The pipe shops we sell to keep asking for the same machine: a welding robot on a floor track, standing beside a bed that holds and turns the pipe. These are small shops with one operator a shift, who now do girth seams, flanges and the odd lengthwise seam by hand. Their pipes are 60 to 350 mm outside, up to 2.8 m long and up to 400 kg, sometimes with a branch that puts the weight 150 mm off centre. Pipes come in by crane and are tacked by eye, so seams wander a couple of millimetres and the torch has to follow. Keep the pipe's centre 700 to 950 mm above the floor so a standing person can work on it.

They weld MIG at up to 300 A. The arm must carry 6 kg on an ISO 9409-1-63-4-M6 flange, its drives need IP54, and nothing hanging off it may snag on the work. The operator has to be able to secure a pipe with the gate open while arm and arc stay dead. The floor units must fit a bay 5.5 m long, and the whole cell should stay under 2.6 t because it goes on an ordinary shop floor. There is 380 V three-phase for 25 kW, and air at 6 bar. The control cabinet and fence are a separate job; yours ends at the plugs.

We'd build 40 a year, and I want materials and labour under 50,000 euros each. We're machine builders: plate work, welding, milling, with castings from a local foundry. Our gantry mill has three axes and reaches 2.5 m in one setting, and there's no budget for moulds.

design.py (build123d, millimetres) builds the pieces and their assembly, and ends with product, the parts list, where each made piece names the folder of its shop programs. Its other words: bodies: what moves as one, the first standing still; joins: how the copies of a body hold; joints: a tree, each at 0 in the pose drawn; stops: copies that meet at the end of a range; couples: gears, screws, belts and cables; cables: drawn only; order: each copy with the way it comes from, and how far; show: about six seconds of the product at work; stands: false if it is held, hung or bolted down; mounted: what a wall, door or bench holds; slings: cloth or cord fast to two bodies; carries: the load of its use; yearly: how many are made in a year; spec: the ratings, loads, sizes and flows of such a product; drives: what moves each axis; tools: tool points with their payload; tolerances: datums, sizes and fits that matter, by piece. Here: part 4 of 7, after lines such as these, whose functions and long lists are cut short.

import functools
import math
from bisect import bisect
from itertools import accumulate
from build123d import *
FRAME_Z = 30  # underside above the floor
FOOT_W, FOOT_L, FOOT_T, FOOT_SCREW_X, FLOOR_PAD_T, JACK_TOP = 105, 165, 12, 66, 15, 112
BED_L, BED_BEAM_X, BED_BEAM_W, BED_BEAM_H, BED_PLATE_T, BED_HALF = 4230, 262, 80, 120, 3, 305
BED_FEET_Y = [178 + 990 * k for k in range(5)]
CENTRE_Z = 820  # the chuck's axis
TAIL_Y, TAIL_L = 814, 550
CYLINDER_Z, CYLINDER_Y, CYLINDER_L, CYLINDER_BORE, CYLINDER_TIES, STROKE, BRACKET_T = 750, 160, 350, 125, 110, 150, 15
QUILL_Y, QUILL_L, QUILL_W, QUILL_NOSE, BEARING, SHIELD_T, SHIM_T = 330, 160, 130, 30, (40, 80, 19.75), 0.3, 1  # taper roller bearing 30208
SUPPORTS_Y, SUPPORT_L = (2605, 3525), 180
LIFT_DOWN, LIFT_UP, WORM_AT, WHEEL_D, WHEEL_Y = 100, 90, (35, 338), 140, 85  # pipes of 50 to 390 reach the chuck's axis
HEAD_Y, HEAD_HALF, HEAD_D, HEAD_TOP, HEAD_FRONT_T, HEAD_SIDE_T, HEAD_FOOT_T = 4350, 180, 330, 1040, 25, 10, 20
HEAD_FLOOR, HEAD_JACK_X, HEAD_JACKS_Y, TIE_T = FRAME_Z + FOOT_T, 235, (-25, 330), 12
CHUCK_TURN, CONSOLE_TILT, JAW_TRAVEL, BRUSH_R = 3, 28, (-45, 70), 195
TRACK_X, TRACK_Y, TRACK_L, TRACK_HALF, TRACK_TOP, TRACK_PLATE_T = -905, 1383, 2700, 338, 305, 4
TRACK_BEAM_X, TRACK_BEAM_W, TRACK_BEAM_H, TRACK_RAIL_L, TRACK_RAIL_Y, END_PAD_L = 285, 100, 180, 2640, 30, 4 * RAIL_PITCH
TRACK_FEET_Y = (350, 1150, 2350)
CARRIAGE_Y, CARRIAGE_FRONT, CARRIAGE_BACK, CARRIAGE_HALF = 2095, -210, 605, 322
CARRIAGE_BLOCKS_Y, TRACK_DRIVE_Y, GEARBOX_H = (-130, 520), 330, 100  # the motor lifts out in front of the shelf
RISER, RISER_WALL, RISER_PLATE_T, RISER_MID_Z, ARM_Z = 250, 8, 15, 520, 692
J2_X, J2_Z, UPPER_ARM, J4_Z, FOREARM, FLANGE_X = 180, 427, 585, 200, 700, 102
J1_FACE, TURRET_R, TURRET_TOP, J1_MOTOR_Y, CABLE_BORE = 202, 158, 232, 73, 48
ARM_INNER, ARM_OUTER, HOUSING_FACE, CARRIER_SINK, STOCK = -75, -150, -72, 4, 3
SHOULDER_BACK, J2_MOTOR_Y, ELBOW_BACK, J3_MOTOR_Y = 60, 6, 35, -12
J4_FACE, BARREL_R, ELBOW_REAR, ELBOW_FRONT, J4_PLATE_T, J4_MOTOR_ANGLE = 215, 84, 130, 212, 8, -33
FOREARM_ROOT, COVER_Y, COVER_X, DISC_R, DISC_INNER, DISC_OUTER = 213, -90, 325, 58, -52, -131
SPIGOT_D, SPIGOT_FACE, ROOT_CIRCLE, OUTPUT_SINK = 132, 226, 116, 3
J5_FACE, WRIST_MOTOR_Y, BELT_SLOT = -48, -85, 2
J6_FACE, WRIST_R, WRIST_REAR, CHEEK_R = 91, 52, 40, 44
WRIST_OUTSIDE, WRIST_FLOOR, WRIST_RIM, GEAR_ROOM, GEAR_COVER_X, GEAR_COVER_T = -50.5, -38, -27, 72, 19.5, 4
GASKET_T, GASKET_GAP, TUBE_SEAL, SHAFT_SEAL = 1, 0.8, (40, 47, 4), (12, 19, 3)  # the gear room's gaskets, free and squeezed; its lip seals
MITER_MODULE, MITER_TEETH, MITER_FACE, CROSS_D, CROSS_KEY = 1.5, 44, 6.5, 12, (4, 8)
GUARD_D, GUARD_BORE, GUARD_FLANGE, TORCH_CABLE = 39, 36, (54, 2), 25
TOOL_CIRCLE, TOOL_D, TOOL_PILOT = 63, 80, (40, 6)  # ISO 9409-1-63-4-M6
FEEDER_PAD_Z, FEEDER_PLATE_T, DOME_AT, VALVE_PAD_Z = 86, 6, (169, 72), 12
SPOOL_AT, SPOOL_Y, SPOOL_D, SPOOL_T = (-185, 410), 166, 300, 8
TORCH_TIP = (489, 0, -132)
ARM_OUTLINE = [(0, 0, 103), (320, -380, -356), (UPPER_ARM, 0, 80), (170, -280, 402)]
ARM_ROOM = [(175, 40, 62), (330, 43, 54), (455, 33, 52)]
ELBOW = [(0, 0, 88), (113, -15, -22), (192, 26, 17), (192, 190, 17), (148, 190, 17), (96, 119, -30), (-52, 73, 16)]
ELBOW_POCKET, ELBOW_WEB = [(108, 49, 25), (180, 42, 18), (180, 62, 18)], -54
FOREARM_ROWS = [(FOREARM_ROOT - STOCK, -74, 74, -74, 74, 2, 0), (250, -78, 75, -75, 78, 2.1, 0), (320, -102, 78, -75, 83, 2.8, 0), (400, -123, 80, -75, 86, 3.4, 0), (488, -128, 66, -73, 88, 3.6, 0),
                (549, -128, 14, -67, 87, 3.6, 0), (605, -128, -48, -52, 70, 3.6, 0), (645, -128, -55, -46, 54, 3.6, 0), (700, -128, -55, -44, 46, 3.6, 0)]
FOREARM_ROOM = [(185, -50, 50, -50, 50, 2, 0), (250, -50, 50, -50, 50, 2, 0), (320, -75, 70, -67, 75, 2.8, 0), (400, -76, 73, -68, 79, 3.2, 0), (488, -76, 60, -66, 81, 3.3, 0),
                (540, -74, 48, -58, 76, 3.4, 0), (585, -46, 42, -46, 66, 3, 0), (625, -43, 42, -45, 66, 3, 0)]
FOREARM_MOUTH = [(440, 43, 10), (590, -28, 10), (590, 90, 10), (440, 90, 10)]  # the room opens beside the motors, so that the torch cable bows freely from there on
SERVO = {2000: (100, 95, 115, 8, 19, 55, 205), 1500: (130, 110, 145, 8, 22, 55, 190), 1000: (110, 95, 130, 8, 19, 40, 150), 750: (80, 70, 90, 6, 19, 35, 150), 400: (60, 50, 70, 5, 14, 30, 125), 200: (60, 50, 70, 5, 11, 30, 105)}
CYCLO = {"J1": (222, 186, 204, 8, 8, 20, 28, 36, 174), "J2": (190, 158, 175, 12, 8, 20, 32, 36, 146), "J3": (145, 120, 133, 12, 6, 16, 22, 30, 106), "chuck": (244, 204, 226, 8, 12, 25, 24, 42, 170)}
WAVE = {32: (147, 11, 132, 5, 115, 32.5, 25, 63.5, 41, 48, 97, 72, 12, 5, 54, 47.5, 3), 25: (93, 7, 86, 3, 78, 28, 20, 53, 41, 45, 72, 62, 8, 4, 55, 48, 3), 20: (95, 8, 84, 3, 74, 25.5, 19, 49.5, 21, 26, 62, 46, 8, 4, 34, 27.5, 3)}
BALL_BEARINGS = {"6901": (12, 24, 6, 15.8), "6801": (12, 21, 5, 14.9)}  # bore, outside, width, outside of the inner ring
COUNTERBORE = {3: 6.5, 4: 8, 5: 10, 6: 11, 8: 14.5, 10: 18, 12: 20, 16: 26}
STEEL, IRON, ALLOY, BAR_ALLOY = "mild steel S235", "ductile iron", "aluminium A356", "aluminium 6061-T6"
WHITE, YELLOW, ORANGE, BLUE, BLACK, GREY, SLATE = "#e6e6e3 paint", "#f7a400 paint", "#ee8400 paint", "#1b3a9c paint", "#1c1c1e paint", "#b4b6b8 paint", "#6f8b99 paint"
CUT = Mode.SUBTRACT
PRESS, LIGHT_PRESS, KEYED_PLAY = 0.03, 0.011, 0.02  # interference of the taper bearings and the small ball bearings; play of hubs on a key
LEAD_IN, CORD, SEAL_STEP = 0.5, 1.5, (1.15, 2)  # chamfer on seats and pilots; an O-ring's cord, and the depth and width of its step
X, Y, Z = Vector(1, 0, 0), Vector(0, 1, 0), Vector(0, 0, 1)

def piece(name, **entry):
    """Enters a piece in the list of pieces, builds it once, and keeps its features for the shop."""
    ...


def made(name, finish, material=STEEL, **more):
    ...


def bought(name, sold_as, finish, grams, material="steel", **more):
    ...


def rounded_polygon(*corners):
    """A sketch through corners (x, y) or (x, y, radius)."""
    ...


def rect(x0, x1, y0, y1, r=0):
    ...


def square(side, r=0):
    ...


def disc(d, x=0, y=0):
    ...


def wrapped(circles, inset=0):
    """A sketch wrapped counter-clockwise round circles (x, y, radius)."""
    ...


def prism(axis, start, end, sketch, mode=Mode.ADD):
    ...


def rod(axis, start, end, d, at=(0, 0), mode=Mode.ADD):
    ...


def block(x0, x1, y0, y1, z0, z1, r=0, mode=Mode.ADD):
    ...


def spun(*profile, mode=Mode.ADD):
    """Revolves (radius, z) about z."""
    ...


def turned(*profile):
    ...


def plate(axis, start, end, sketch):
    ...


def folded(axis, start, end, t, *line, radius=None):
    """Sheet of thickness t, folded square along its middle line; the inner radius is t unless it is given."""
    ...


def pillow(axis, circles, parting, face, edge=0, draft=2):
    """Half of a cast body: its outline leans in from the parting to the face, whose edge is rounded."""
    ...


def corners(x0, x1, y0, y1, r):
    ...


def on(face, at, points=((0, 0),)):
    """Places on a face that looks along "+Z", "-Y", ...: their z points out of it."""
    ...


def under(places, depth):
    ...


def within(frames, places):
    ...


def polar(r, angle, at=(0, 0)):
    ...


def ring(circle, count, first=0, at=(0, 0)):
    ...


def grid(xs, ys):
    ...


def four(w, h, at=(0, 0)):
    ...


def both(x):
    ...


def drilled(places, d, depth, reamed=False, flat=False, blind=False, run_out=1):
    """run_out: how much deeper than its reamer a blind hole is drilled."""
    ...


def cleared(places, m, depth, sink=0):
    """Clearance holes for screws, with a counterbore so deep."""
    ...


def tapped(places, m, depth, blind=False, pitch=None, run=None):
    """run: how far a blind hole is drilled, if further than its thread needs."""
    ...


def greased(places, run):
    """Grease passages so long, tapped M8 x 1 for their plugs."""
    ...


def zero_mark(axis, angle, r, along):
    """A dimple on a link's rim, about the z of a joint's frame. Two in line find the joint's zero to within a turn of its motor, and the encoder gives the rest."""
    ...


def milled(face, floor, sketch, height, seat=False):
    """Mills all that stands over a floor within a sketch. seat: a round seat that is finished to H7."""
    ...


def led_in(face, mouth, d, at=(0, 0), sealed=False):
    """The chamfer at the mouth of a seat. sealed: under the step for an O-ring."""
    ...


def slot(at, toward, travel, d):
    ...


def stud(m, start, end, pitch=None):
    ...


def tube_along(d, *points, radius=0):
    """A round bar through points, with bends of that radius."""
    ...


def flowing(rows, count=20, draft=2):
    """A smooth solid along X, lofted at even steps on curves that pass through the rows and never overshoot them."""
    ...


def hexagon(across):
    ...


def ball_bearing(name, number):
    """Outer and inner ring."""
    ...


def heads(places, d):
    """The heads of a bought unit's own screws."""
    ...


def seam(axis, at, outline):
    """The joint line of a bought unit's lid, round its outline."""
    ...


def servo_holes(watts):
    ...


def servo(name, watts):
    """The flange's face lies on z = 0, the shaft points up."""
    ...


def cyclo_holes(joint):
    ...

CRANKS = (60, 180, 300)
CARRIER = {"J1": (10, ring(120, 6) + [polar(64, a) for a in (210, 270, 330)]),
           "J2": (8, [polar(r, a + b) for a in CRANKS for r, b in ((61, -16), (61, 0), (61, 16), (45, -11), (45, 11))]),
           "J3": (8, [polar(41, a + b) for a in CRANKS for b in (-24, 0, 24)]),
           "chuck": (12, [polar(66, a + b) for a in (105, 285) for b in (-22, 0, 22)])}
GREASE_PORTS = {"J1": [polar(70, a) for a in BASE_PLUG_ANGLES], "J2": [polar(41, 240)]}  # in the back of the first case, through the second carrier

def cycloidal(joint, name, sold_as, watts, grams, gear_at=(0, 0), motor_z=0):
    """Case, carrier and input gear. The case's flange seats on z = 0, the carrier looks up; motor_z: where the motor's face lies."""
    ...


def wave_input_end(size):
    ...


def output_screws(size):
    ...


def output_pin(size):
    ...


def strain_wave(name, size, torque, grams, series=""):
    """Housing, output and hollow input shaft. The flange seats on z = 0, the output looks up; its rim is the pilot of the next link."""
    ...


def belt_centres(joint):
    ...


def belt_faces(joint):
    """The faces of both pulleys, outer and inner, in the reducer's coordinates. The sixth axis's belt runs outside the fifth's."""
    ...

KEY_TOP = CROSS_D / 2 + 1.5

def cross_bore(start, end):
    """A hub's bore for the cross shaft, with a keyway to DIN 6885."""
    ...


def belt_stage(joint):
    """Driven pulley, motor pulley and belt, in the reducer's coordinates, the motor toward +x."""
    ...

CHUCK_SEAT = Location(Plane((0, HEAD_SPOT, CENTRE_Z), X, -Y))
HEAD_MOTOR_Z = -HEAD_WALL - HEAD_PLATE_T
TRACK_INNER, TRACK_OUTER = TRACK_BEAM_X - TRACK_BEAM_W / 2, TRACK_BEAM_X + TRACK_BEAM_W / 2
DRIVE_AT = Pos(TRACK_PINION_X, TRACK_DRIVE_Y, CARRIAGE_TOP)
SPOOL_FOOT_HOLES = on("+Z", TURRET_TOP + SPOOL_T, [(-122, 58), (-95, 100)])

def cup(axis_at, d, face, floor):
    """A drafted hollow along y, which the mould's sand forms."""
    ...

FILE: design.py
@bought("Air fitting", "push-in bulkhead union M12 for a hose of 6", "chrome", 18, "brass")
def make_air_fitting():  # spare, for a tool that needs air
    with BuildPart() as part:
        spun((0, -16), (6, -16), (6, 12), (7, 12), (7, 14), (0, 14))
        prism("Z", 0, 5, hexagon(17))
        rod("Z", -16, 14, 6, mode=CUT)
        stud(12, 0, -16)
    return part.part


SPOOL_HOLES = on("-Y", SPOOL_Y - SPOOL_T / 2, ring(56, 4, 45, SPOOL_AT) + [SPOOL_AT])
OUTLET_AT = (-420, 438)


@made("Spool bracket", SLATE)
def make_spool_bracket():
    with BuildPart() as part:
        folded("X", -455, -75, SPOOL_T, (40, TURRET_TOP + SPOOL_T / 2), (SPOOL_Y, TURRET_TOP + SPOOL_T / 2), (SPOOL_Y, 455), radius=1.5 * SPOOL_T)
        prism("Z", TURRET_TOP, TURRET_TOP + 20, rect(-456, -150, 39, SPOOL_Y + SPOOL_T), CUT)
        prism("Y", SPOOL_Y - SPOOL_T, SPOOL_Y + SPOOL_T, rounded_polygon((-456, 250), (-150, 250), (-150, 262), (-205, 280), (-248, 315), (-253, 368), (-452, 423), (-430, 456), (-456, 456)), CUT)
        prism("Y", SPOOL_Y - SPOOL_T, SPOOL_Y + SPOOL_T, rounded_polygon((-74, 330), (-74, 456), (-135, 456)), CUT)
        cleared(SPOOL_FOOT_HOLES + SPOOL_HOLES, 8, SPOOL_T)
        cleared(on("-Y", SPOOL_Y - SPOOL_T / 2, ring(90, 3, 30, SPOOL_AT)), 8, SPOOL_T)  # for another hub
        cleared(on("-Y", SPOOL_Y - SPOOL_T / 2, [OUTLET_AT]), 6, SPOOL_T)
    return part.part


SPOOL_UNIT = "insulated MIG spool holder with friction brake and guard, with a 15 kg spool D300 of 1.2 mm filler"


@bought("Spool hub", SPOOL_UNIT, "black plastic", 700, "PA6")
def make_spool_hub():
    with BuildPart() as part:
        spun((0, 0), (40, 0), (40, 14), (26, 14), (26, 116), (36, 116), (36, 130, 4), (0, 130))
        tapped(on("-Z", 0, ring(56, 4, 45) + [(0, 0)]), 8, 13)
    return part.part


@bought("Wire spool", SPOOL_UNIT, "#26292c plastic", 15000, "steel")
def make_wire_spool():
    r = SPOOL_D / 2 - 10
    with BuildPart() as part:
        spun((26, 14), (r, 14), (r, 20), (r - 12, 20), (r - 12, 110), (r, 110), (r, 116), (26, 116))
    return part.part


@bought("Spool guard", SPOOL_UNIT, "#dcdcda plastic", 500, "PC")
def make_spool_guard():
    r = SPOOL_D / 2 + 12
    with BuildPart() as part:
        spun((r - 18, 10), (r, 10, 4), (r, 134, 10), (0, 134), (0, 130), (r - 4, 130, 6), (r - 4, 13), (r - 18, 13))
    return part.part


@bought("Conduit outlet", "wire conduit quick coupling with M6 foot", "black plastic", 80, "brass")
def make_conduit_outlet():
    with BuildPart() as part:
        prism("Y", 0, 26, rect(-14, 14, -12, 18, 3))
        tube_along(22, (0, 13, 10), (-34, 13, 48))
        tapped(on("-Y", 0), 6, 12)
    return part.part


# ---------------------------------------------------------------- arm: upper arm; x runs from the second axis to the third, z along both, outward
ARM_T = ARM_INNER - ARM_OUTER
ARM_PARTING, RECESS = 22, 22
ARM_PLUGS = [(215, 42), (420, 36)]  # over the core's prints
CLAMPS = [Pos(178, 66, ARM_T) * Rot(0, 0, -8), Pos(440, 32, ARM_T) * Rot(0, 0, -8)]
CLAMP_HOLES = on("+Z", 8, grid(both(21), [0]))
BAR_HOLES = on("+Z", ARM_T + 10, [(105, 92), (70, 90)])
SPARE_PAD = [(239, 20, 8), (239, 44, 8)]  # for one more clamp
J2_FILL = on("+Z", ARM_T - RECESS, GREASE_PORTS["J2"])


@functools.cache
def upper_arm_casting():
    with BuildPart() as body:
        add(pillow("Z", ARM_OUTLINE, ARM_PARTING, ARM_T, 11, 4))
        add(pillow("Z", ARM_OUTLINE, ARM_PARTING, -STOCK, 5, 4))
        add(pillow("Z", SPARE_PAD, ARM_T + 1, ARM_T - 1.5, 0, 20), mode=CUT)
        add(pillow("Z", [(0, 0, 85), (93, -10, 12), (77, 54, 12)], ARM_T + 1, ARM_T - RECESS, 4, 10), mode=CUT)
        add(pillow("Z", [(70, 18, 38), (108, 28, 30)], ARM_T + 1, ARM_T - 8, 3, 10), mode=CUT)
        add(pillow("Z", [(UPPER_ARM, 0, 60), (UPPER_ARM - 40, 8, 32)], ARM_T + 1, ARM_T - RECESS, 4, 10), mode=CUT)
        for a in CRANKS:  # a sunk panel round each group of screws
            add(pillow("Z", [(*polar(r, a + b), 10) for r, b in ((45, -11), (61, -16), (61, 0), (61, 16), (45, 11))], ARM_T - RECESS + 1, ARM_T - RECESS - 2, 0, 20), mode=CUT)
            add(pillow("Z", [(*polar(41, a + b, (UPPER_ARM, 0)), 10) for b in (-24, 0, 24)], ARM_T - RECESS + 1, ARM_T - RECESS - 2, 0, 20), mode=CUT)
    with BuildPart() as room:
        add(pillow("Z", ARM_ROOM[:1] + [(330, -300, -290)] + ARM_ROOM[:0:-1], ARM_PARTING, ARM_T - 12, 10, 4))
        add(pillow("Z", ARM_ROOM[:1] + [(330, -300, -290)] + ARM_ROOM[:0:-1], ARM_PARTING, 7, 8, 4))
        for at in ARM_PLUGS:
            rod("Z", -STOCK - 1, 10, 54, at)
    return body.part, room.part


@made("Upper arm", WHITE, ALLOY)
def make_upper_arm():
    with BuildPart() as part:
        add(upper_arm_casting()[0])
        add(upper_arm_casting()[1], mode=CUT)
        milled("-Z", 0, rect(-125, UPPER_ARM + 105, -125, 145), 6)
        for joint, x in (("J2", 0), ("J3", UPPER_ARM)):
            milled("-Z", CARRIER_SINK, disc(CYCLO[joint][8], x), CARRIER_SINK, seat=True)
            led_in("-Z", 0, CYCLO[joint][8], (x, 0))
            cleared(within(Pos(x, 0, 0), on("+Z", ARM_T - RECESS, CARRIER[joint][1])), 8, ARM_T - RECESS - CARRIER_SINK, 5)
        for at in ARM_PLUGS:
            milled("-Z", 9, disc(60, *at), 9, seat=True)
            led_in("-Z", 0, 60, at)
        greased(J2_FILL, ARM_T - RECESS - CARRIER_SINK + 1)
        tapped(under(within(CLAMPS, CLAMP_HOLES), 8), 6, 12)
        tapped(under(BAR_HOLES, 10), 6, 12, True)
        tapped(on("+Z", ARM_T - 1.5, [at[:2] for at in SPARE_PAD]), 5, 10.5)
        zero_mark(Pos(), -100, ARM_OUTLINE[0][2] - 1, 7)
        zero_mark(Pos(UPPER_ARM, 0, 0), 78, ARM_OUTLINE[2][2] - 1, 7)
    return part.part


@bought("Core plug", "dished core plug 60", "zinc steel", 45)
def make_core_plug():  # sold 0.25 over size and sprung in; drawn as it sits
    with BuildPart() as part:
        spun((28.5, 0), (30.04, 0), (30.04, 7), (0, 7), (0, 5.5), (28.5, 5.5))
    return part.part


@bought("Conduit clamp", "dress pack clamp for conduits of 42 and 22", "black plastic", 160, "PA6")
def make_conduit_clamp():
    with BuildPart() as part:
        block(-28, 28, -12, 12, 0, 8, 3)
        prism("X", -15, 15, rounded_polygon((-44, 0), (44, 0), (44, 48, 14), (12, 62, 14), (-44, 62, 22)))
        rod("X", -15, 15, 44, (-15, 32), CUT)
        rod("X", -15, 15, 24, (24, 26), CUT)
        cleared(CLAMP_HOLES, 6, 8)
    return part.part


@made("Cable guide bar", WHITE, BAR_ALLOY)
def make_cable_guide_bar():
    with BuildPart() as part:
        plate("Z", ARM_T, ARM_T + 10, wrapped([(112, 96, 20), (-88, 126, 22), (30, 100, 20)]))
        prism("Z", ARM_T, ARM_T + 10, wrapped([(-84, 125, 8), (-40, 116, 8)]), CUT)
        cleared(BAR_HOLES, 6, 10)
    return part.part


# ---------------------------------------------------------------- arm: elbow; x runs along the forearm from the third axis
J3_SEAT = Location(Plane((0, ARM_INNER - CARRIER_SINK + CYCLO["J3"][7], 0), X, -Y))
J3_MOTOR = Location(Plane((0, J3_MOTOR_Y, 0), X, -Y))
J4_MOTOR = polar(belt_centres("J4"), J4_MOTOR_ANGLE, (0, J4_Z))
J4_TOWARD = Vector(0, J4_MOTOR[0], J4_MOTOR[1] - J4_Z).normalized()
J4_SEAT = Location(Plane((J4_FACE - WAVE[32][6], 0, J4_Z), J4_TOWARD, X))
J4_MOTOR_AT = Location(Plane((ELBOW_REAR - J4_PLATE_T, *J4_MOTOR), -Y, X))
J4_PLATE = [(0, J4_Z, 76), (*J4_MOTOR, 42)]
J4_PLATE_HOLES = on("-X", ELBOW_REAR - J4_PLATE_T, [polar(62, a, (0, J4_Z)) for a in (22, 90, 170, 250)])
J4_CAP_HOLES = on("-X", ELBOW_REAR - J4_PLATE_T - 28, [polar(58, a, (0, J4_Z)) for a in (50, 130, 210)])
FEEDER_PLATE_HOLES = on("+Z", FEEDER_PAD_Z + FEEDER_PLATE_T, grid((-52,), (-35, 10)) + [(50, -12)])
DOME = on("-Y", -BARREL_R, [DOME_AT])[0] * Rot(0, 0, -32)
DOME_HOLES = on("+Z", 6, ring(76, 2, 90))
ELBOW_TOOLING = on("+Y", ELBOW_WEB, [(94, 49), (112, 49), (188, 36)])  # holes that hold it on the mill
ELBOW_PLUG, EYE_BOSS = on("-Y", HOUSING_FACE + 6.5, [(88, 26)]), (149, 260)
VALVE_HOLES = on("-Z", VALVE_PAD_Z - 5, grid((150, 185), [16]))
J3_PORTS = on("-X", 0.3 - ELBOW[0][2], [(-19.5, 0)]) + on("-Z", 0.3 - ELBOW[0][2], [(0, -19.5)])  # fill and drain
make_j3_case, make_j3_carrier, make_j3_gear = cycloidal("J3", "J3", "sealed cycloidal reducer size 25, 121 to 1, 245 N m, with main bearings", 750, 4200, motor_z=J3_SEAT.position.Y - J3_MOTOR_Y)
make_j3_motor, make_j3_rotor = servo("J3", 750)
make_j4_housing, make_j4_output, make_j4_input = strain_wave("J4", 32, 83, (3060, 900, 340))
make_j4_motor, make_j4_rotor = servo("J4", 400)
make_j4_pulley, make_j4_motor_pulley, make_j4_belt = belt_stage("J4")


@functools.cache
def elbow_casting():
    near = HOUSING_FACE
    ends = corners(ELBOW_REAR - 6, ELBOW_FRONT + 6, J4_Z - 120, J4_Z + 120, 10)
    with BuildPart() as barrel:
        rod("X", ELBOW_REAR - 10, ELBOW_FRONT + 10, 2 * BARREL_R, (0, J4_Z))
        add(pillow("Y", ends, 0, -100, 0, 1.5).fuse(pillow("Y", ends, 0, 100, 0, 1.5)), mode=Mode.INTERSECT)
    with BuildPart() as body:
        add(pillow("Y", ELBOW, 0, near, 4, 1.5))
        add(pillow("Y", ELBOW, 0, ELBOW_BACK, 6, 1.5))
        add(barrel.part)
        add(pillow("Y", [(*DOME_AT, 38), (DOME_AT[0] + 14, DOME_AT[1] + 24, 24), (*DOME_AT, 38), (DOME_AT[0] - 19, DOME_AT[1] - 29, 15)], near + 2, -BARREL_R, 2, 5))  # the dome's pad
        add(Solid.make_cone(16, 14, -near - 40, Plane((EYE_BOSS[0], -40, EYE_BOSS[1]), z_dir=-Y)))  # boss for a lifting eye
        add(pillow("Y", corners(ELBOW_REAR - 7, 172, J4_MOTOR[1] - 46, J4_Z + 30, 14), 0, J4_MOTOR[0] + 45, 8, 1.5))  # the belt's room
        add([cup((0, 0), 122, ELBOW_BACK, 0), cup((0, 0), CYCLO["J3"][1] - 12, near, J3_SEAT.position.Y + CYCLO["J3"][6] - 2)], mode=CUT)
    with BuildPart() as room:
        rod("X", ELBOW_REAR - 12, ELBOW_FRONT + 12, 84, (0, J4_Z))
        rod("X", 162, ELBOW_FRONT + 12, 108, (0, J4_Z))
        prism("Y", ELBOW_WEB, ELBOW_BACK, wrapped(ELBOW_POCKET))
        prism("Y", ELBOW_WEB, 22, rect(141, 198, 50, 119, 12))
    return body.part, room.part


@made("Elbow", WHITE, ALLOY)
def make_elbow():
    seat, j4_seat = J3_SEAT.position.Y, J4_SEAT.position.X
    with BuildPart() as part:
        add(elbow_casting()[0])
        add(elbow_casting()[1], mode=CUT)
        milled("-Y", seat, disc(CYCLO["J3"][0] + 4), 26)
        milled("-Y", seat + CYCLO["J3"][6] + 2, disc(CYCLO["J3"][1]), 26, seat=True)
        milled("-Y", 1, disc(SERVO[750][1]), 28, seat=True)
        milled("-Y", ELBOW_WEB + 2, disc(40, *DOME_AT), 34)  # the harness crosses to the motors here
        milled("+Y", J3_MOTOR_Y, disc(118), 18)
        milled("+X", ELBOW_FRONT, disc(2 * BARREL_R + 30, 0, J4_Z), 8)
        milled("+X", j4_seat, disc(WAVE[32][0] + 3, 0, J4_Z), 24)
        milled("+X", j4_seat - WAVE[32][5] - 1, disc(WAVE[32][4], 0, J4_Z), 35, seat=True)
        milled("-X", ELBOW_REAR, wrapped([(0, J4_Z, BARREL_R + 1), (J4_MOTOR[0] + 30, J4_MOTOR[1] - 25, 26), (J4_MOTOR[0] + 20, J4_Z + 12, 40)]), 40)
        milled("-X", 160, wrapped([(0, J4_Z, 46), (*J4_MOTOR, 35)]), 32)
        milled("+Z", FEEDER_PAD_Z, rect(-90, 72, -95, 60, 10), 6)
        milled("-Z", VALVE_PAD_Z, rect(118, 235, -95, 60, 10), 12)
        led_in("-Y", seat, CYCLO["J3"][1], sealed=True)
        led_in("+Y", J3_MOTOR_Y, SERVO[750][1], sealed=True)
        led_in("+X", j4_seat, WAVE[32][4], (0, J4_Z))
        greased(J3_PORTS, ELBOW[0][2] - SERVO[750][1] / 2 + 1)
        tapped(within(J3_SEAT, on("+Z", 0, cyclo_holes("J3"))), 6, 14, True)
        tapped(within(J3_MOTOR, on("-Z", 0, servo_holes(750))), 6, 13)
        tapped(within(J4_SEAT, on("+Z", 0, ring(WAVE[32][2], 12))), 5, 11, True)
        tapped(under(J4_PLATE_HOLES, J4_PLATE_T), 5, 11, True)
        tapped(under(FEEDER_PLATE_HOLES, FEEDER_PLATE_T), 6, 12, True)
        tapped(under(VALVE_HOLES, 5), 6, 14)
        tapped(within(DOME, under(DOME_HOLES, 6)), 5, 11, True)
        drilled(under(ELBOW_PLUG, -6.5), COUNTERBORE[6], 6.5, flat=True)
        tapped(ELBOW_PLUG, 6, 10, True)
        tapped(on("-Y", HOUSING_FACE, [EYE_BOSS]), 10, 14, True)
        drilled(ELBOW_TOOLING, 8, ELBOW_WEB + BARREL_R)
        zero_mark(J3_SEAT, 168, ELBOW[0][2] - 1.5, seat - HOUSING_FACE - 8)
        zero_mark(Location(Plane((ELBOW_FRONT, 0, J4_Z), Z, X)), 0, BARREL_R, -6)
    return part.part


@made("J4 motor plate", WHITE, BAR_ALLOY)
def make_j4_motor_plate():
    x = ELBOW_REAR - J4_PLATE_T
    with BuildPart() as part:
        plate("X", x, ELBOW_REAR, wrapped(J4_PLATE))
        milled("-X", ELBOW_REAR, disc(SERVO[400][1], *J4_MOTOR), J4_PLATE_T, seat=True)
        led_in("-X", x, SERVO[400][1], J4_MOTOR)
        drilled(on("-X", x, [(0, J4_Z)]), 92, J4_PLATE_T)  # the reducer's pulley goes in here, and the tension is checked
        for at in (p.position + J4_TOWARD * 1.5 for p in J4_PLATE_HOLES):  # slots: the motor comes 4.5 nearer to slacken the belt, and goes 1.5 further to tension it
            prism("X", x, ELBOW_REAR, slot((at.Y, at.Z), J4_MOTOR_ANGLE, 1.5, 8), CUT)
        tapped(within(J4_MOTOR_AT, on("-Z", 0, servo_holes(400))) + under(J4_CAP_HOLES, 28), 5, J4_PLATE_T)
    return part.part


@made("Elbow cap", "#e6e6e3 plastic", "PA12")
def make_elbow_cap():
    x = ELBOW_REAR - J4_PLATE_T
    with BuildPart() as part:
        revolve(Pos(0, 0, J4_Z) * (Plane.XZ * rounded_polygon((x, 74), (x - 34, 72, 14), (x - 46, 48, 10), (x - 46, 28), (x - 43, 28), (x - 43, 47, 8), (x - 32, 69.5, 11), (x, 71))), Axis((0, 0, J4_Z), X))
        for p in J4_CAP_HOLES:  # screw wells
            rod("X", x - 38, x, 15, (p.position.Y, p.position.Z))
            rod("X", x - 50, x - 28, 10, (p.position.Y, p.position.Z), CUT)
        cleared(J4_CAP_HOLES, 5, 28)
    return part.part


@bought("Harness dome", "conduit end fitting, 90 degrees, for a conduit of 42", "black plastic", 220, "PA6")
def make_harness_dome():
    with BuildPart() as part:
        spun((20, 0), (46, 0), (46, 6), (31, 6), (31, 70, 26), (0, 70), (0, 66), (27, 66, 22), (27, 6), (20, 6))
        rod("X", -62, -20, 52, (0, 38))
        for x in (-61, -53, -45):  # the rings of its grip
            rod("X", x, x + 4, 56, (0, 38))
        rod("X", -62, 0, 44, (0, 38), CUT)
        rod("Y", 20, 35, 7, (0, 28), CUT)  # outlet for the tracker's lead
        cleared(DOME_HOLES, 5, 6)
    return part.part


@bought("Gas valve box", "shield gas solenoid valve 24 V 8 W in a junction box", BLACK, 800, "aluminium")
def make_gas_valve_box():
    outline = rounded_polygon((138, VALVE_PAD_Z - 1), (118, -62, 8), (185, -78, 8), (208, -30, 8), (205, VALVE_PAD_Z - 1))
    with BuildPart() as part:
        block(138, 198, -60, 26, VALVE_PAD_Z - 5, VALVE_PAD_Z, 4)
        prism("Y", -66, 4, outline)
        seam("Y", -62, outline)
        heads(on("-Y", -66, [(130, -55), (181, -67), (197, -6)]), 7)
        cleared(VALVE_HOLES, 6, 5)
    return part.part


FEEDER_Z = FEEDER_PAD_Z + FEEDER_PLATE_T
FEEDER_HOLES = on("-Z", FEEDER_PAD_Z, grid((-205, -105), (-38, 14)))
FEEDER_UNIT = "robot MIG feeder 24 V 80 W, four rolls, with encoder and torch socket"


@made("Feeder bracket", "#25252b paint")
def make_feeder_bracket():
    z = FEEDER_PAD_Z + FEEDER_PLATE_T / 2
    with BuildPart() as part:
        folded("X", -237, 64, FEEDER_PLATE_T, (30, z), (-66, z), (-66, 48))
        block(-85, 65, -70, -52, 40, FEEDER_Z, mode=CUT)
        prism("Y", -70, -62, rounded_polygon((-238, 47), (-110, 47), (-238, 68)), CUT)
        cleared(FEEDER_PLATE_HOLES + FEEDER_HOLES, 6, FEEDER_PLATE_T)
    return part.part


@bought("Wire feeder", FEEDER_UNIT, "#a9a9a6 paint", 4800)
def make_wire_feeder():
    with BuildPart() as part:
        block(-228, -22, -62, 62, FEEDER_Z + 18, 275, 5)
        for p in FEEDER_HOLES:  # insulating feet
            rod("Z", FEEDER_Z, FEEDER_Z + 18, 24, (p.position.X, p.position.Y))
        prism("Y", -62, -59, rect(-190, -72, 166, 230, 6), CUT)
        rod("X", -252, -228, 18, (0, 185))
        tapped(under(FEEDER_HOLES, FEEDER_PLATE_T), 6, 14)
    return part.part


@bought("Feeder window", FEEDER_UNIT, "#5a5f5c plastic", 60, "PC")
def make_feeder_window():
    with BuildPart() as part:
        prism("Y", -61, -59, rect(-189, -73, 167, 229, 6))
        rod("Y", -72, -61, 28, (-135, 182))
    return part.part


@bought("Feeder torch socket", FEEDER_UNIT, "black plastic", 500, "brass")
def make_feeder_torch_socket():
    with BuildPart() as part:
        rod("X", -22, 8, 66, (0, J4_Z))
        rod("X", 8, 62, 44, (0, J4_Z))
    return part.part


# ---------------------------------------------------------------- arm: forearm; x as on the elbow, z from the fourth axis
ROOT_T, ROOT_PIN_IN = SPIGOT_FACE - J4_FACE, 8  # the pin that clocks the forearm is captive between two blind holes
ROOT_SCREWS, ROOT_PIN = ring(ROOT_CIRCLE, 8, 22.5), [(0, ROOT_CIRCLE / 2)]  # the same seen from either side
ROOT_HOLES = on("-Z", -OUTPUT_SINK, ROOT_SCREWS)
FOREARM_FLANGE_AT = Location(Plane((J4_FACE, 0, 0), Z, X))
J5_SEAT = Location(Plane((FOREARM, J5_FACE - WAVE[20][6], 0), -X, Y))
MOTORS_X = {joint: FOREARM - belt_centres(joint) for joint in ("J5", "J6")}
J5_MOTOR_AT, J6_MOTOR_AT = WRIST_MOTORS = [Location(Plane((x, WRIST_MOTOR_Y, 0), X, -Y)) for x in MOTORS_X.values()]
MOTOR_PLATE_T, SLOT_WASHER_T = WRIST_MOTOR_Y - COVER_Y, 0.8
MOTOR_PLATE_HOLES = on("+Z", MOTOR_PLATE_T, four(44, 84))
MOTOR_LEDGE = rect(MOTORS_X["J5"] - 41, MOTORS_X["J6"] + 41, -52, 52, 10)
COVER_HOLES = on("-Y", COVER_Y - 6, [(338, -42), (338, 45), (432, -60), (432, 62), (540, -50), (540, 50), (615, -37), (615, 42)])
J5_CAP_HOLES = on("-Y", COVER_Y - 6, [polar(50, a, (FOREARM, 0)) for a in (*both(54), *both(126))])
SCOOPS, SCOOP, SCOOP_Y = [(310, -56), (427, -59)], (0, 6, 22), -76  # the two scoops along the lower edge, in the casting and in the cover
LEAD_CLIP = Pos(555, -60, 90)
make_j5_housing, make_j5_output, make_j5_input = strain_wave("J5", 20, 44, (938, 276, 120), ", high-torque series")
make_j5_motor, make_j5_rotor = servo("J5", 400)
make_j5_pulley, make_j5_motor_pulley, make_j5_belt = belt_stage("J5")
make_j6_motor, make_j6_rotor = servo("J6", 200)
make_j6_pulley, make_j6_motor_pulley, make_j6_belt = belt_stage("J6")


def output_flange(size, d, t, *mouth):
    """A disc that is centred on a strain wave unit's output and pinned to it; it holds the guard tube. mouth: its bore, from the front face back."""
    r, pilot, tube, low = d / 2, WAVE[size][10] / 2, GUARD_FLANGE[0] / 2, -OUTPUT_SINK
    turned((GUARD_BORE / 2, GUARD_FLANGE[1]), (tube, GUARD_FLANGE[1]), (tube, 0), (pilot, 0), (pilot, low + LEAD_IN), (pilot + LEAD_IN, low), (r - LEAD_IN, low), (r, low + LEAD_IN), (r, t - LEAD_IN), (r - LEAD_IN, t), *mouth)
    drilled(on("+Z", t, output_pin(size)), WAVE[size][13], t, reamed=True)


def guard_tube(length, d=GUARD_D):
    """Its collar is clamped between the output and its flange; it turns with them, and keeps the cables off the fast input shaft."""
    r, bore, (flange, t) = d / 2, GUARD_BORE / 2, GUARD_FLANGE
    with BuildPart() as part:
        turned((bore + 1, -length), (r - 0.3, -length), (r, 1 - length), (r, 0), (flange / 2 + 0.04, 0), (flange / 2 + 0.04, t - LEAD_IN), (flange / 2 - LEAD_IN, t), (bore, t), (bore, 1 - length))
    return part.part


@made("Forearm flange", "aluminium", "aluminium 7075-T6")
def make_forearm_flange():
    with BuildPart() as part:
        output_flange(32, SPIGOT_D - 0.08, ROOT_T, (GUARD_BORE / 2 + 3, ROOT_T), (GUARD_BORE / 2, ROOT_T - 5))
        cleared(on("+Z", ROOT_T, output_screws(32)), 5, ROOT_T)
        cleared(ROOT_HOLES, 6, ROOT_T + OUTPUT_SINK, 6.5)
        drilled(on("+Z", ROOT_T, ROOT_PIN), 6, ROOT_PIN_IN, reamed=True, blind=True, run_out=0)
    return part.part


@made("J4 guard tube", "white plastic", "acetal (POM)")
def make_j4_guard_tube():
    return guard_tube(J4_FACE - ELBOW_REAR + J4_PLATE_T + 2)


@functools.cache
def j5_disc():
    with BuildPart() as boss:
        revolve(Pos(FOREARM, 0, 0) * rounded_polygon((0, DISC_OUTER), (DISC_R, DISC_OUTER, 5), (DISC_R, DISC_INNER + 4), (0, DISC_INNER + 4)), Axis((FOREARM, 0, 0), Y))
    return boss.part


@functools.cache
def forearm_casting():
    """Parted on the fourth axis; the room opens at the root, and at the front for the torch cable."""
    lean = lambda y, out: rounded_polygon((y, 0), (y - 3 * out, 110), (y + 60 * out, 110), (y + 60 * out, -110), (y - 3 * out, -110))
    with BuildPart() as body:
        add(flowing(FOREARM_ROWS))
        add(j5_disc())
        add(Solid.make_cone(14, 12, 14, Plane(LEAD_CLIP.position - Z * 14)))
        prism("X", COVER_X + 3, FOREARM + 70, lean(COVER_Y - 4, -1), CUT)
        prism("X", FOREARM - 62, FOREARM + 70, lean(DISC_INNER + 3.5, 1), CUT)
        add([pillow("Z", FOREARM_MOUTH, 0, z, draft=-2) for z in both(100)], mode=CUT)
    with BuildPart() as room:
        add(flowing(FOREARM_ROOM, 14))
    return body.part, room.part


@made("Forearm", WHITE, ALLOY)
def make_forearm():
    seat = J5_SEAT.position.Y
    with BuildPart() as part:
        add(forearm_casting()[0])
        add(forearm_casting()[1], mode=CUT)
        milled("-X", FOREARM_ROOT, disc(180), 6)
        milled("-X", SPIGOT_FACE, disc(SPIGOT_D), SPIGOT_FACE - FOREARM_ROOT, seat=True)
        led_in("-X", FOREARM_ROOT, SPIGOT_D)
        milled("-Y", COVER_Y, rect(COVER_X, FOREARM + 85, -110, 120), 30)
        milled("-Y", SCOOP_Y, slot(SCOOPS[0], *SCOOP), 20)
        milled("-Y", WRIST_MOTOR_Y, MOTOR_LEDGE, MOTOR_PLATE_T)
        milled("-Y", COVER_Y + 32, rect(MOTORS_X["J5"] - 58, MOTORS_X["J6"] + 33, -32, 32, 7), 33)  # both motors pass with their plugs on
        milled("+Y", DISC_INNER, disc(2 * DISC_R + 24, FOREARM), 8)
        milled("+Y", seat, disc(WAVE[20][0] + 2, FOREARM), 16)
        milled("+Y", COVER_Y, disc(WAVE[20][4], FOREARM), 24, seat=True)
        led_in("+Y", seat, WAVE[20][4], (FOREARM, 0))
        tapped(within(J5_SEAT, on("+Z", 0, ring(WAVE[20][2], 12))), 3, 8, True)
        tapped(under(within(WRIST_MOTORS, MOTOR_PLATE_HOLES), MOTOR_PLATE_T) + under(COVER_HOLES + J5_CAP_HOLES, 6), 4, 8, True)
        tapped(within(FOREARM_FLANGE_AT, on("-Z", ROOT_T, ROOT_SCREWS)), 6, 14, True)
        drilled(within(FOREARM_FLANGE_AT, on("-Z", ROOT_T, ROOT_PIN)), 6, 9, reamed=True, blind=True)
        tapped([LEAD_CLIP], 4, 9, True)
        zero_mark(FOREARM_FLANGE_AT, 0, 75, 4)
        zero_mark(J5_SEAT, 90, DISC_R, DISC_INNER - seat - 6)
    return part.part


@made("J5 motor plate", "zinc steel")
def make_j5_motor_plate():  # one for each of the wrist's motors
    with BuildPart() as part:
        plate("Z", 0, MOTOR_PLATE_T, rect(-36, 36, -50, 50, 8))
        drilled(on("+Z", MOTOR_PLATE_T), SERVO[400][1] + 0.2, MOTOR_PLATE_T)
        for at in (p.position for p in MOTOR_PLATE_HOLES):  # slots, to tension the belt
            prism("Z", 0, MOTOR_PLATE_T, slot((at.X, at.Y), 0, BELT_SLOT, 5), CUT)
        tapped(on("-Z", 0, servo_holes(400)), 5, MOTOR_PLATE_T)
    return part.part


@piece("Slot washer", bought="ISO7089 M4", finish="zinc steel")
def make_slot_washer():  # it bridges a slot in a motor plate, and is bought captive on its screw
    with BuildPart() as part:
        spun((2.15, 0), (4.5, 0), (4.5, SLOT_WASHER_T), (2.15, SLOT_WASHER_T))
    return part.part


def belt_ways():
    """The room under the covers for the two belts and the motors' shafts."""
    for joint, r in (("J5", 23), ("J6", 18)):
        prism("Y", J5_SEAT.position.Y + belt_faces(joint)[0] - 1.5, COVER_Y, wrapped([(MOTORS_X[joint], 0, r), (FOREARM, 0, 29)]), CUT)


@made("Forearm cover", "#e6e6e3 plastic", "PA12")
def make_forearm_cover():
    with BuildPart() as part:
        add(flowing(FOREARM_ROWS))
        block(COVER_X + 0.6, FOREARM, DISC_OUTER, COVER_Y, -110, 120, mode=Mode.INTERSECT)
        rod("Y", DISC_OUTER, COVER_Y, 2 * DISC_R + 1.2, (FOREARM, 0), CUT)
        prism("Y", COVER_Y - 6, COVER_Y, MOTOR_LEDGE, CUT)
        prism("Y", COVER_Y - 18, COVER_Y, rect(MOTORS_X["J5"] + 8, MOTORS_X["J6"] + 41, -44, 48, 10), CUT)
        belt_ways()
        rod("Y", WRIST_MOTOR_Y - SERVO[400][5] - 1.5, COVER_Y, 24, (MOTORS_X["J5"], 0), CUT)
        prism("Y", DISC_OUTER, COVER_Y - 6, slot(SCOOPS[1], *SCOOP), CUT)
        cleared(under(COVER_HOLES, -34), 4, 40, 34)
    return part.part


@made("J5 cap", "#e6e6e3 plastic", "PA12")
def make_j5_cap():
    with BuildPart() as part:
        add(j5_disc())
        rod("Y", DISC_OUTER, COVER_Y, 3 * DISC_R, (FOREARM, 0), Mode.INTERSECT)
        rod("Y", DISC_OUTER + 4, COVER_Y, 84, (FOREARM, 0), CUT)
        belt_ways()
        cleared(under(J5_CAP_HOLES, DISC_OUTER - COVER_Y + 6), 4, COVER_Y - DISC_OUTER, COVER_Y - DISC_OUTER - 6)
    return part.part


@bought("Lead clip", "saddle clip for a lead of 5, for an M4 screw", "black plastic", 4, "PA6")
def make_lead_clip():
    with BuildPart() as part:
        block(-7, 7, -6, 10, 0, 4, 2)
        prism("X", -7, 7, rect(6, 18, 0, 14, 3))
        rod("X", -7, 7, 5.4, (12, 7), CUT)
        cleared(on("+Z", 4), 4, 4)
    return part.part


# ---------------------------------------------------------------- arm: wrist; x runs from the fifth axis along the sixth
# The sixth axis's motor lies in the forearm. Its belt turns a cross shaft through the fifth axis's reducer, and mitre gears turn the hollow input shaft
J6_SEAT = Location(Plane((J6_FACE - WAVE[25][6], 0, 0), Y, X))
J5_OUTPUT, CROSS_AXIS, RING_AXIS = Location(Plane((0, J5_FACE, 0), X, Y)), Location(Plane((0, 0, 0), X, -Y)), Location(Plane((0, 0, 0), Y, X))
CHEEK_HOLES = within(J5_OUTPUT, on("+Z", WRIST_FLOOR - J5_FACE, output_screws(20)))
LID_UNDER, LID_FRONT, LID_WALL = WRIST_RIM + GASKET_GAP, WRIST_REAR - GASKET_GAP, GEAR_COVER_X + 1.5 + TUBE_SEAL[2]  # the gear cover's faces toward rim, barrel and ring gear
RIM_SCREWS, BARREL_SCREWS = [polar((GEAR_ROOM / 2 + CHEEK_R) / 2, a) for a in range(72, 289, 54)], [polar(WRIST_R - 6, a) for a in range(-108, 109, 54)]
RIM_HOLES, BARREL_HOLES = on("+Y", LID_UNDER + GEAR_COVER_T, RIM_SCREWS), on("-X", GEAR_COVER_X, BARREL_SCREWS)
WRIST_PORTS = [on(face, z, [(22, WRIST_FLOOR + 3)])[0] for face, z in zip(("-Z", "+Z"), both(CHEEK_R))]  # fill and drain
WRIST_FRONT, TOOL_T = J6_SEAT.position.X + 13, FLANGE_X - J6_FACE
TOOL_SCREWS, TOOL_HOLES = on("+Z", TOOL_T, output_screws(25)), on("+Z", TOOL_T, ring(TOOL_CIRCLE, 4, 45))

MITER_R = MITER_MODULE * MITER_TEETH / 2
MITER_WEB, RING_BACK = MITER_R - 3.5, J6_SEAT.position.X + wave_input_end(25)
RING_SCREWS = on("-Z", MITER_WEB, ring(WAVE[25][15], 6))
CROSS_SEAT, CROSS_END = BALL_BEARINGS["6901"][2] - WRIST_FLOOR, -J5_SEAT.position.Y - belt_faces("J6")[0]
CROSS_KEYS = on("+X", CROSS_D / 2, grid([0], ((MITER_WEB - WRIST_FLOOR) / 2, CROSS_END - 6)))
make_j6_housing, make_j6_output, make_j6_input = strain_wave("J6", 25, 15, (820, 300, 180), ", large-bore series")
make_gear_bearing, make_gear_bearing_inner = ball_bearing("Gear bearing", "6901")
make_pulley_bearing, make_pulley_bearing_inner = ball_bearing("Pulley bearing", "6801")


@functools.cache
def wrist_casting():
    """A barrel, and beside it a tub whose walls stiffen the cheek; parted on the sixth axis."""
    def drafted(x0, x1, y0, y1):
        return pillow("Z", corners(x0, x1, y0, y1, 5), 0, 60).fuse(pillow("Z", corners(x0, x1, y0, y1, 5), 0, -60))
    with BuildPart() as barrel:
        rod("X", 0, J6_FACE + 10, 2 * WRIST_R)
        add(drafted(WRIST_REAR - STOCK - 1, WRIST_FRONT + STOCK + 1, -70, 70), mode=Mode.INTERSECT)
    with BuildPart() as body:
        prism("Y", -70, 0, wrapped([(0, 0, CHEEK_R), (WRIST_REAR + 2, 14 - CHEEK_R, 14), (68, 0, 14), (WRIST_REAR + 2, CHEEK_R - 14, 14)]))
        add(drafted(-60, 100, WRIST_OUTSIDE - STOCK - 0.5, WRIST_RIM + STOCK + 0.5), mode=Mode.INTERSECT)
        add(barrel.part)
    return body.part, None


@made("Wrist", WHITE, ALLOY)
def make_wrist():  # the mitre gears run in its closed room, a third full of grease; its face and screws on the fifth axis's output are fitted with flange sealant
    seat = J6_SEAT.position.X
    with BuildPart() as part:
        add(wrist_casting()[0])
        milled("-Y", WRIST_OUTSIDE, rect(-65, 110, -65, 65), 6)
        milled("-Y", J5_FACE, disc(WAVE[20][10]), J5_FACE - WRIST_OUTSIDE, seat=True)
        led_in("-Y", WRIST_OUTSIDE, WAVE[20][10])
        milled("+X", WRIST_FRONT, disc(2 * WRIST_R + 24), 6)
        milled("+X", seat, disc(WAVE[25][0] + 1), 14)
        milled("+X", seat - WAVE[25][5] - SEAL_STEP[0], disc(WAVE[25][4]), 30, seat=True)  # an O-ring lies on its floor
        led_in("+X", seat, WAVE[25][4])
        milled("+X", LID_WALL, disc(GEAR_ROOM), 20)
        milled("+Y", WRIST_RIM, rect(WRIST_REAR - 24, WRIST_REAR, -80, 80), 80)
        milled("+Y", WRIST_RIM, rect(-70, WRIST_REAR - 8, -70, 70), 6)
        milled("+Y", WRIST_FLOOR, disc(GEAR_ROOM), WRIST_RIM - WRIST_FLOOR)
        milled("+Y", -CROSS_SEAT, disc(BALL_BEARINGS["6901"][1] - LIGHT_PRESS), BALL_BEARINGS["6901"][2], seat=True)
        led_in("+Y", WRIST_FLOOR, BALL_BEARINGS["6901"][1] - LIGHT_PRESS)
        drilled(on("+Y", -CROSS_SEAT), SHAFT_SEAL[1], -CROSS_SEAT - J5_FACE, reamed=True)
        cleared(CHEEK_HOLES, 4, WRIST_FLOOR - J5_FACE, 4.5)
        drilled(within(J5_OUTPUT, on("+Z", WRIST_FLOOR - J5_FACE, output_pin(20))), 4, WRIST_FLOOR - J5_FACE, reamed=True)
        tapped(within(J6_SEAT, on("+Z", 0, ring(WAVE[25][2], 12))), 3, 8, True)
        tapped(on("+Y", WRIST_RIM, RIM_SCREWS), 3, 10, True)
        tapped(on("-X", WRIST_REAR, BARREL_SCREWS), 3, 11, True)
        greased(WRIST_PORTS, 18)
        zero_mark(CROSS_AXIS, 90, CHEEK_R, -WRIST_OUTSIDE - 6)
        zero_mark(RING_AXIS, 90, WRIST_R, WRIST_FRONT - 5)
    return part.part


def miter_gear(*back):
    """A straight bevel gear whose cone's apex is the origin. back: its outline from the teeth to the axis. The flanks are."""
    m, cone = MITER_MODULE, MITER_R * math.sqrt(2)
    on_cone = lambda along, over: ((along + over * along / cone) / math.sqrt(2), (along - over * along / cone) / math.sqrt(2))
    toe, half, flank = cone - MITER_FACE, math.pi * m / 4 + 0.04, math.tan(math.radians(23))
    spun((0, MITER_WEB), (toe * math.sqrt(2) - MITER_WEB, MITER_WEB), on_cone(toe, m), on_cone(cone, m), on_cone(cone, -2.5 * m), *back)
    ends = [Wire.make_polygon([(on_cone(along, over)[0], side * (half + over * flank) * along / cone, on_cone(along, over)[1]) for side, over in ((1, -1.2 * m), (1, 1.2 * m), (-1, 1.2 * m), (-1, -1.2 * m))]) for along in (toe - 1, cone + 1)]
    gap = Solid.make_loft(ends, ruled=True)
    add([gap.rotate(Axis.Z, 360 * k / MITER_TEETH) for k in range(MITER_TEETH)], mode=CUT)


MITER_GEAR = f"straight mitre gear, module {MITER_MODULE}, {MITER_TEETH} teeth, hardened"


@bought("J6 cross gear", MITER_GEAR + ", keyed bore 12", "blackened steel", 180)
def make_j6_cross_gear():
    back, hub = -WRIST_FLOOR - 1, BALL_BEARINGS["6901"][3] / 2
    with BuildPart() as part:
        miter_gear((MITER_R - 4, back), (hub, back), (hub, -WRIST_FLOOR), (0, -WRIST_FLOOR))
        cross_bore(MITER_WEB, -WRIST_FLOOR)
    return part.part


@bought("J6 ring gear", MITER_GEAR + ", bored for the hollow shaft", "blackened steel", 105)
def make_j6_ring_gear():
    end = WAVE[25][14] / 2 + 0.01
    with BuildPart() as part:
        miter_gear((end + 2.5, RING_BACK + 2), (end + LEAD_IN, RING_BACK + 2), (end, RING_BACK + 2 - LEAD_IN), (end, RING_BACK), (0, RING_BACK))
        rod("Z", MITER_WEB, RING_BACK, WAVE[25][8], mode=CUT)
        cleared(RING_SCREWS, 3, RING_BACK - MITER_WEB)
    return part.part


@made("J6 cross shaft", "bright steel", "steel C45")
def make_j6_cross_shaft():  # the gear lies between its head and the pressed bearing
    tight, free, head, (w, length) = (CROSS_D + LIGHT_PRESS) / 2, CROSS_D / 2 - 0.01, MITER_WEB - 1.5, CROSS_KEY
    with BuildPart() as part:
        turned((0, head), (7.5, head), (8, head + LEAD_IN), (8, MITER_WEB), (tight, MITER_WEB), (tight, CROSS_SEAT), (free, CROSS_SEAT + 1), (free, CROSS_END - LEAD_IN), (free - LEAD_IN, CROSS_END), (0, CROSS_END))
        for at in CROSS_KEYS:
            milled("+X", KEY_TOP - w, slot((0, at.position.Z), 90, (length - w) / 2, w), w)
    return part.part


@bought("Cross shaft key", "parallel key DIN 6885 A, 4 x 4 x 8", "bright steel", 1)
def make_cross_shaft_key():
    w, length = CROSS_KEY
    with BuildPart() as part:
        prism("Z", KEY_TOP - w - CROSS_D / 2, KEY_TOP - CROSS_D / 2, slot((0, 0), 90, (length - w) / 2, w))
    return part.part


def rim_outline(front):
    """The outside of the wrist's tub, as far forward as front."""
    return rounded_polygon((-CHEEK_R, -CHEEK_R, CHEEK_R), (front, -CHEEK_R), (front, CHEEK_R), (-CHEEK_R, CHEEK_R, CHEEK_R))


@made("Wrist gear cover", WHITE, BAR_ALLOY)
def make_wrist_gear_cover():  # a hood over the ring gear and a lid over the tub, about the sixth axis
    bore, seal, room, top = TUBE_SEAL[0] / 2 + 1, TUBE_SEAL[1] / 2, GEAR_ROOM / 2, LID_UNDER + GEAR_COVER_T
    with BuildPart() as part:
        turned((bore, -CHEEK_R - 1), (WRIST_R, -CHEEK_R - 1), (WRIST_R, LID_FRONT), (room, LID_FRONT), (room, LID_WALL), (seal + LEAD_IN, LID_WALL), (seal, LID_WALL - LEAD_IN), (seal, LID_WALL - TUBE_SEAL[2]), (bore, LID_WALL - TUBE_SEAL[2]))
        milled("-X", LID_UNDER, square(140), WRIST_R)
        milled("-X", top + 0.5, Face(square(200).outer_wire(), [(Rot(0, 0, 90) * rim_outline(WRIST_REAR)).outer_wire()]), GEAR_COVER_T + 0.5)
        milled("+X", top, rect(-75, 75, -70, GEAR_COVER_X), 2 * WRIST_R)
        cleared(within(RING_AXIS.inverse(), RIM_HOLES), 3, GEAR_COVER_T)
        cleared(on("+Z", LID_FRONT, BARREL_SCREWS), 3, LID_FRONT - GEAR_COVER_X)
    return part.part


@made("Wrist rim gasket", "black rubber", "rubber NBR")
def make_wrist_rim_gasket():
    faces, mouth = [WRIST_RIM + (GASKET_GAP + t) / 2 for t in both(GASKET_T)], math.sqrt((GEAR_ROOM / 2) ** 2 - LID_UNDER ** 2)
    with BuildPart() as part:
        plate("Y", *faces, rim_outline(WRIST_REAR))
        rod("Y", *faces, GEAR_ROOM, mode=CUT)
        prism("Y", *faces, rect(0, WRIST_REAR, *both(mouth)), CUT)
        cleared(on("+Y", faces[1], RIM_SCREWS), 3, GASKET_T)
    return part.part


@made("Wrist barrel gasket", "black rubber", "rubber NBR")
def make_wrist_barrel_gasket():  # its ends butt on the rim's gasket, with a dab of sealant
    faces = [LID_FRONT + (GASKET_GAP + t) / 2 for t in both(GASKET_T)]
    with BuildPart() as part:
        plate("X", *faces, disc(2 * WRIST_R))
        rod("X", *faces, GEAR_ROOM, mode=CUT)
        prism("X", *faces, rect(-WRIST_R - 1, WRIST_RIM + (GASKET_GAP + GASKET_T) / 2, *both(WRIST_R)), CUT)
        cleared(on("+X", faces[1], BARREL_SCREWS), 3, GASKET_T)
    return part.part


def lip_seal(name, bore, outside, width):
    """Its open side looks along z, toward the grease. The lip is drawn as it sits on its shaft."""
    def make_lip_seal():
        lip, rim = bore / 2 - 0.04, outside / 2 + 0.04
        with BuildPart() as part:
            spun((lip + 0.6, 0), (rim - 0.3, 0), (rim, 0.3), (rim, width), (rim - 1, width), (rim - 1, 1), (lip + 1.4, 1), (lip + 1, width - 0.3), (lip, width - 0.3), (lip, width - 1.3))
        return part.part
    return bought(name, f"single-lip sealing ring G {bore}x{outside}x{width}, NBR", "black rubber", round(outside * width / 45), "rubber NBR")(make_lip_seal)


make_guard_tube_seal, make_cross_shaft_seal = lip_seal("Guard tube seal", *TUBE_SEAL), lip_seal("Cross shaft seal", *SHAFT_SEAL)


@made("J6 guard tube", "white plastic", "acetal (POM)")
def make_j6_guard_tube():  # it reaches through the gear cover's lip seal
    return guard_tube(J6_FACE - GEAR_COVER_X + 0.5, TUBE_SEAL[0])


@made("Tool flange", "stainless steel", "stainless steel 303")
def make_tool_flange():
    r, deep = TOOL_PILOT[0] / 2, TOOL_T - TOOL_PILOT[1]
    with BuildPart() as part:
        output_flange(25, TOOL_D, TOOL_T, (r + LEAD_IN, TOOL_T), (r, TOOL_T - LEAD_IN), (r, deep), (GUARD_BORE / 2, deep))
        cleared(TOOL_SCREWS, 4, TOOL_T, 4.5)
        tapped(TOOL_HOLES, 6, TOOL_T)
        drilled(on("+Z", TOOL_T, [(TOOL_CIRCLE / 2, 0)]), 6, TOOL_T, reamed=True)
        zero_mark(Pos(), 90, TOOL_D / 2, 3)
    return part.part


# The torch and what it carries, in the wrist's coordinates
TORCH_UNIT = "robot MIG torch 350 A, water cooled, 45 degree neck, with shock sensor and endless rotary coupling"
TORCH_SCREWS = on("+X", FLANGE_X + 12, ring(TOOL_CIRCLE, 4, 45))
NECK_BEND = (TORCH_TIP[0] + TORCH_TIP[2], 0, 0)
TRACKER = Pos(322, 0, -8) * Rot(0, 38, 0)
TRACKER_CLAMP_X = 262


@bought("Torch shock sensor", TORCH_UNIT, "#26242b plastic", 1300, "aluminium")
def make_torch_shock_sensor():  # the torch cable ends in its rotary coupling for current, gas, water and signal, so that the sixth axis does not twist it; both are drawn as one
    with BuildPart() as part:
        bore, pilot = TORCH_CABLE / 2 + 1.5, TOOL_PILOT[0] / 2 - 0.02
        revolve(rounded_polygon((FLANGE_X - 5, bore), (FLANGE_X - 5, pilot - LEAD_IN), (FLANGE_X - 5 + LEAD_IN, pilot), (FLANGE_X, pilot), (FLANGE_X, TOOL_D / 2), (FLANGE_X + 12, TOOL_D / 2), (FLANGE_X + 14, 36), (FLANGE_X + 95, 34, 10),
                                (FLANGE_X + 112, 24), (FLANGE_X + 140, 19), (FLANGE_X + 140, 0), (FLANGE_X + 30, 0), (FLANGE_X + 30, bore)), Axis.X)
        rod("X", FLANGE_X - 7, FLANGE_X, 5.97, (TOOL_CIRCLE / 2, 0))  # pilot and pin for ISO 9409-1-63-4-M6
        seam("X", FLANGE_X + 36, disc(71))
        heads(within([Rot(a, 0, 0) for a in (0, 90, 180, 270)], on("+Z", 35, [(FLANGE_X + 26, 0)]) + [Pos(FLANGE_X + 104, 0, 28) * Rot(0, 30, 0)]), 8)
        cleared(under(TORCH_SCREWS, -128), 6, 140, 128)
    return part.part


@bought("Torch neck", TORCH_UNIT, "#1f1f22 plastic", 450, "copper")
def make_torch_neck():
    with BuildPart() as part:
        tube_along(22, (FLANGE_X + 140, 0, 0), NECK_BEND, Vector(TORCH_TIP) + Vector(-1, 0, 1).normalized() * 100, radius=110)
    return part.part


@bought("Torch nozzle", TORCH_UNIT, "#d8cdb8 steel", 120, "copper")
def make_torch_nozzle():
    with BuildPart() as part:
        spun((0, -100), (9, -100), (9, -78), (12, -78), (12, -30), (9.5, -4), (8, -4), (8, -25), (3, -25), (3, -6), (0.6, -6), (0.6, 0), (0, 0))
    return part.part


TRACKER_UNIT = "laser seam tracker 24 V 8 W, with its torch clamp"


TRACKER_SCREWS = on("+Y", 13, grid([TRACKER_CLAMP_X + 16], both(16)))


def clamp_half(y0, y1):
    prism("X", TRACKER_CLAMP_X - 12, TRACKER_CLAMP_X + 45, rect(y0, y1, -24, 22, 2))
    rod("X", TRACKER_CLAMP_X - 12, TRACKER_CLAMP_X + 45, 22, mode=CUT)


@bought("Tracker clamp", TRACKER_UNIT, "#b98a2e aluminium", 90, "aluminium")
def make_tracker_clamp():
    with BuildPart() as part:
        clamp_half(-18, -0.5)
        tapped(under(TRACKER_SCREWS, 13.5), 4, 10, True)
    return part.part


@bought("Tracker clamp cap", "clamp cap for a torch neck of 22", "#b98a2e aluminium", 60, "aluminium")
def make_tracker_clamp_cap():
    with BuildPart() as part:
        clamp_half(0.5, 13)
        cleared(TRACKER_SCREWS, 4, 13)
    return part.part


@bought("Seam tracker", TRACKER_UNIT, "#161618 paint", 650, "aluminium")
def make_seam_tracker():
    with BuildPart() as part:
        prism("Y", -56, -18, rounded_polygon((-75, -24, 4), (82, -24, 4), (82, 16, 4), (35, 18), (35, 30, 3), (-75, 30, 4)))
        block(-40, 22, -54, -20, 29, 38, 2)  # the cover over its electronics
        heads(on("-Y", -56, [(35, 5), (63, 8)]), 8)
        for z in (-8, 17):  # sockets
            rod("X", -86, -75, 15, (-37, z))
        rod("X", -108, -86, 11, (-37, 17))  # the plug's boot
    return part.part


# ---------------------------------------------------------------- where the units stand
BED = Pos()
BED_SIDES = [Pos(x, 0, 0) for x in both(BED_BEAM_X)]
BED_ENDS = [BED, Pos(0, BED_L, 0) * Rot(0, 0, 180)]
BED_FEET = [Pos(s * (BED_BEAM_X + BED_BEAM_W / 2), y, FRAME_Z) * Rot(0, 0, 90 - 90 * s) for s in (1, -1) for y in BED_FEET_Y]
TAIL = Pos(0, TAIL_Y, 0)
SPINDLE = TAIL * Location(Plane((0, QUILL_Y, CENTRE_Z), X, Y))
CONES = [SPINDLE * Pos(0, 0, QUILL_L - BEARING[2]), SPINDLE * Pos(0, 0, BEARING[2]) * Rot(180, 0, 0)]
CYLINDER = TAIL * Location(Plane((0, CYLINDER_Y, CYLINDER_Z), X, Y))
SUPPORTS = [Pos(0, y, 0) for y in SUPPORTS_Y]
JACK_WORM = Location(Plane((WORM_AT[0], 0, WORM_AT[1]), X, Y))
HEADSTOCK = Pos(0, HEAD_Y, 0)
CHUCK = HEADSTOCK * CHUCK_SEAT * Rot(0, 0, -CHUCK_TURN)
CHUCK_MOTOR = HEADSTOCK * CHUCK_SEAT * Pos(0, 0, HEAD_MOTOR_Z)
TRACK = Pos(TRACK_X, TRACK_Y, 0)
TRACK_BEAMS = [TRACK * Pos(x, 0, 0) for x in both(TRACK_BEAM_X)]
TRACK_ENDS = [TRACK, TRACK * Pos(0, TRACK_L, 0) * Rot(0, 0, 180)]
TRACK_FEET = [TRACK * Pos(-s * TRACK_INNER, y, FRAME_Z) * Rot(0, 0, 90 - 90 * s) for s in (1, -1) for y in TRACK_FEET_Y]
BED_JACKS, TRACK_JACKS = (within(feet, [Pos(FOOT_SCREW_X, 0, -FRAME_Z)]) for feet in (BED_FEET, TRACK_FEET))
HEAD_JACKS = [HEADSTOCK * Pos(s * HEAD_JACK_X, y, 0) * Rot(0, 0, 90 - 90 * s) for s in (1, -1) for y in HEAD_JACKS_Y]
JACKS = BED_JACKS + TRACK_JACKS
CARRIAGE = Pos(TRACK_X, CARRIAGE_Y, 0)
DRIVE = CARRIAGE * DRIVE_AT
TRACK_MOTOR = DRIVE * Pos(0, 0, GEARBOX_H) * Rot(0, 0, 45) * Rot(180, 0, 0)
BASE = CARRIAGE * Pos(0, 0, ARM_Z)
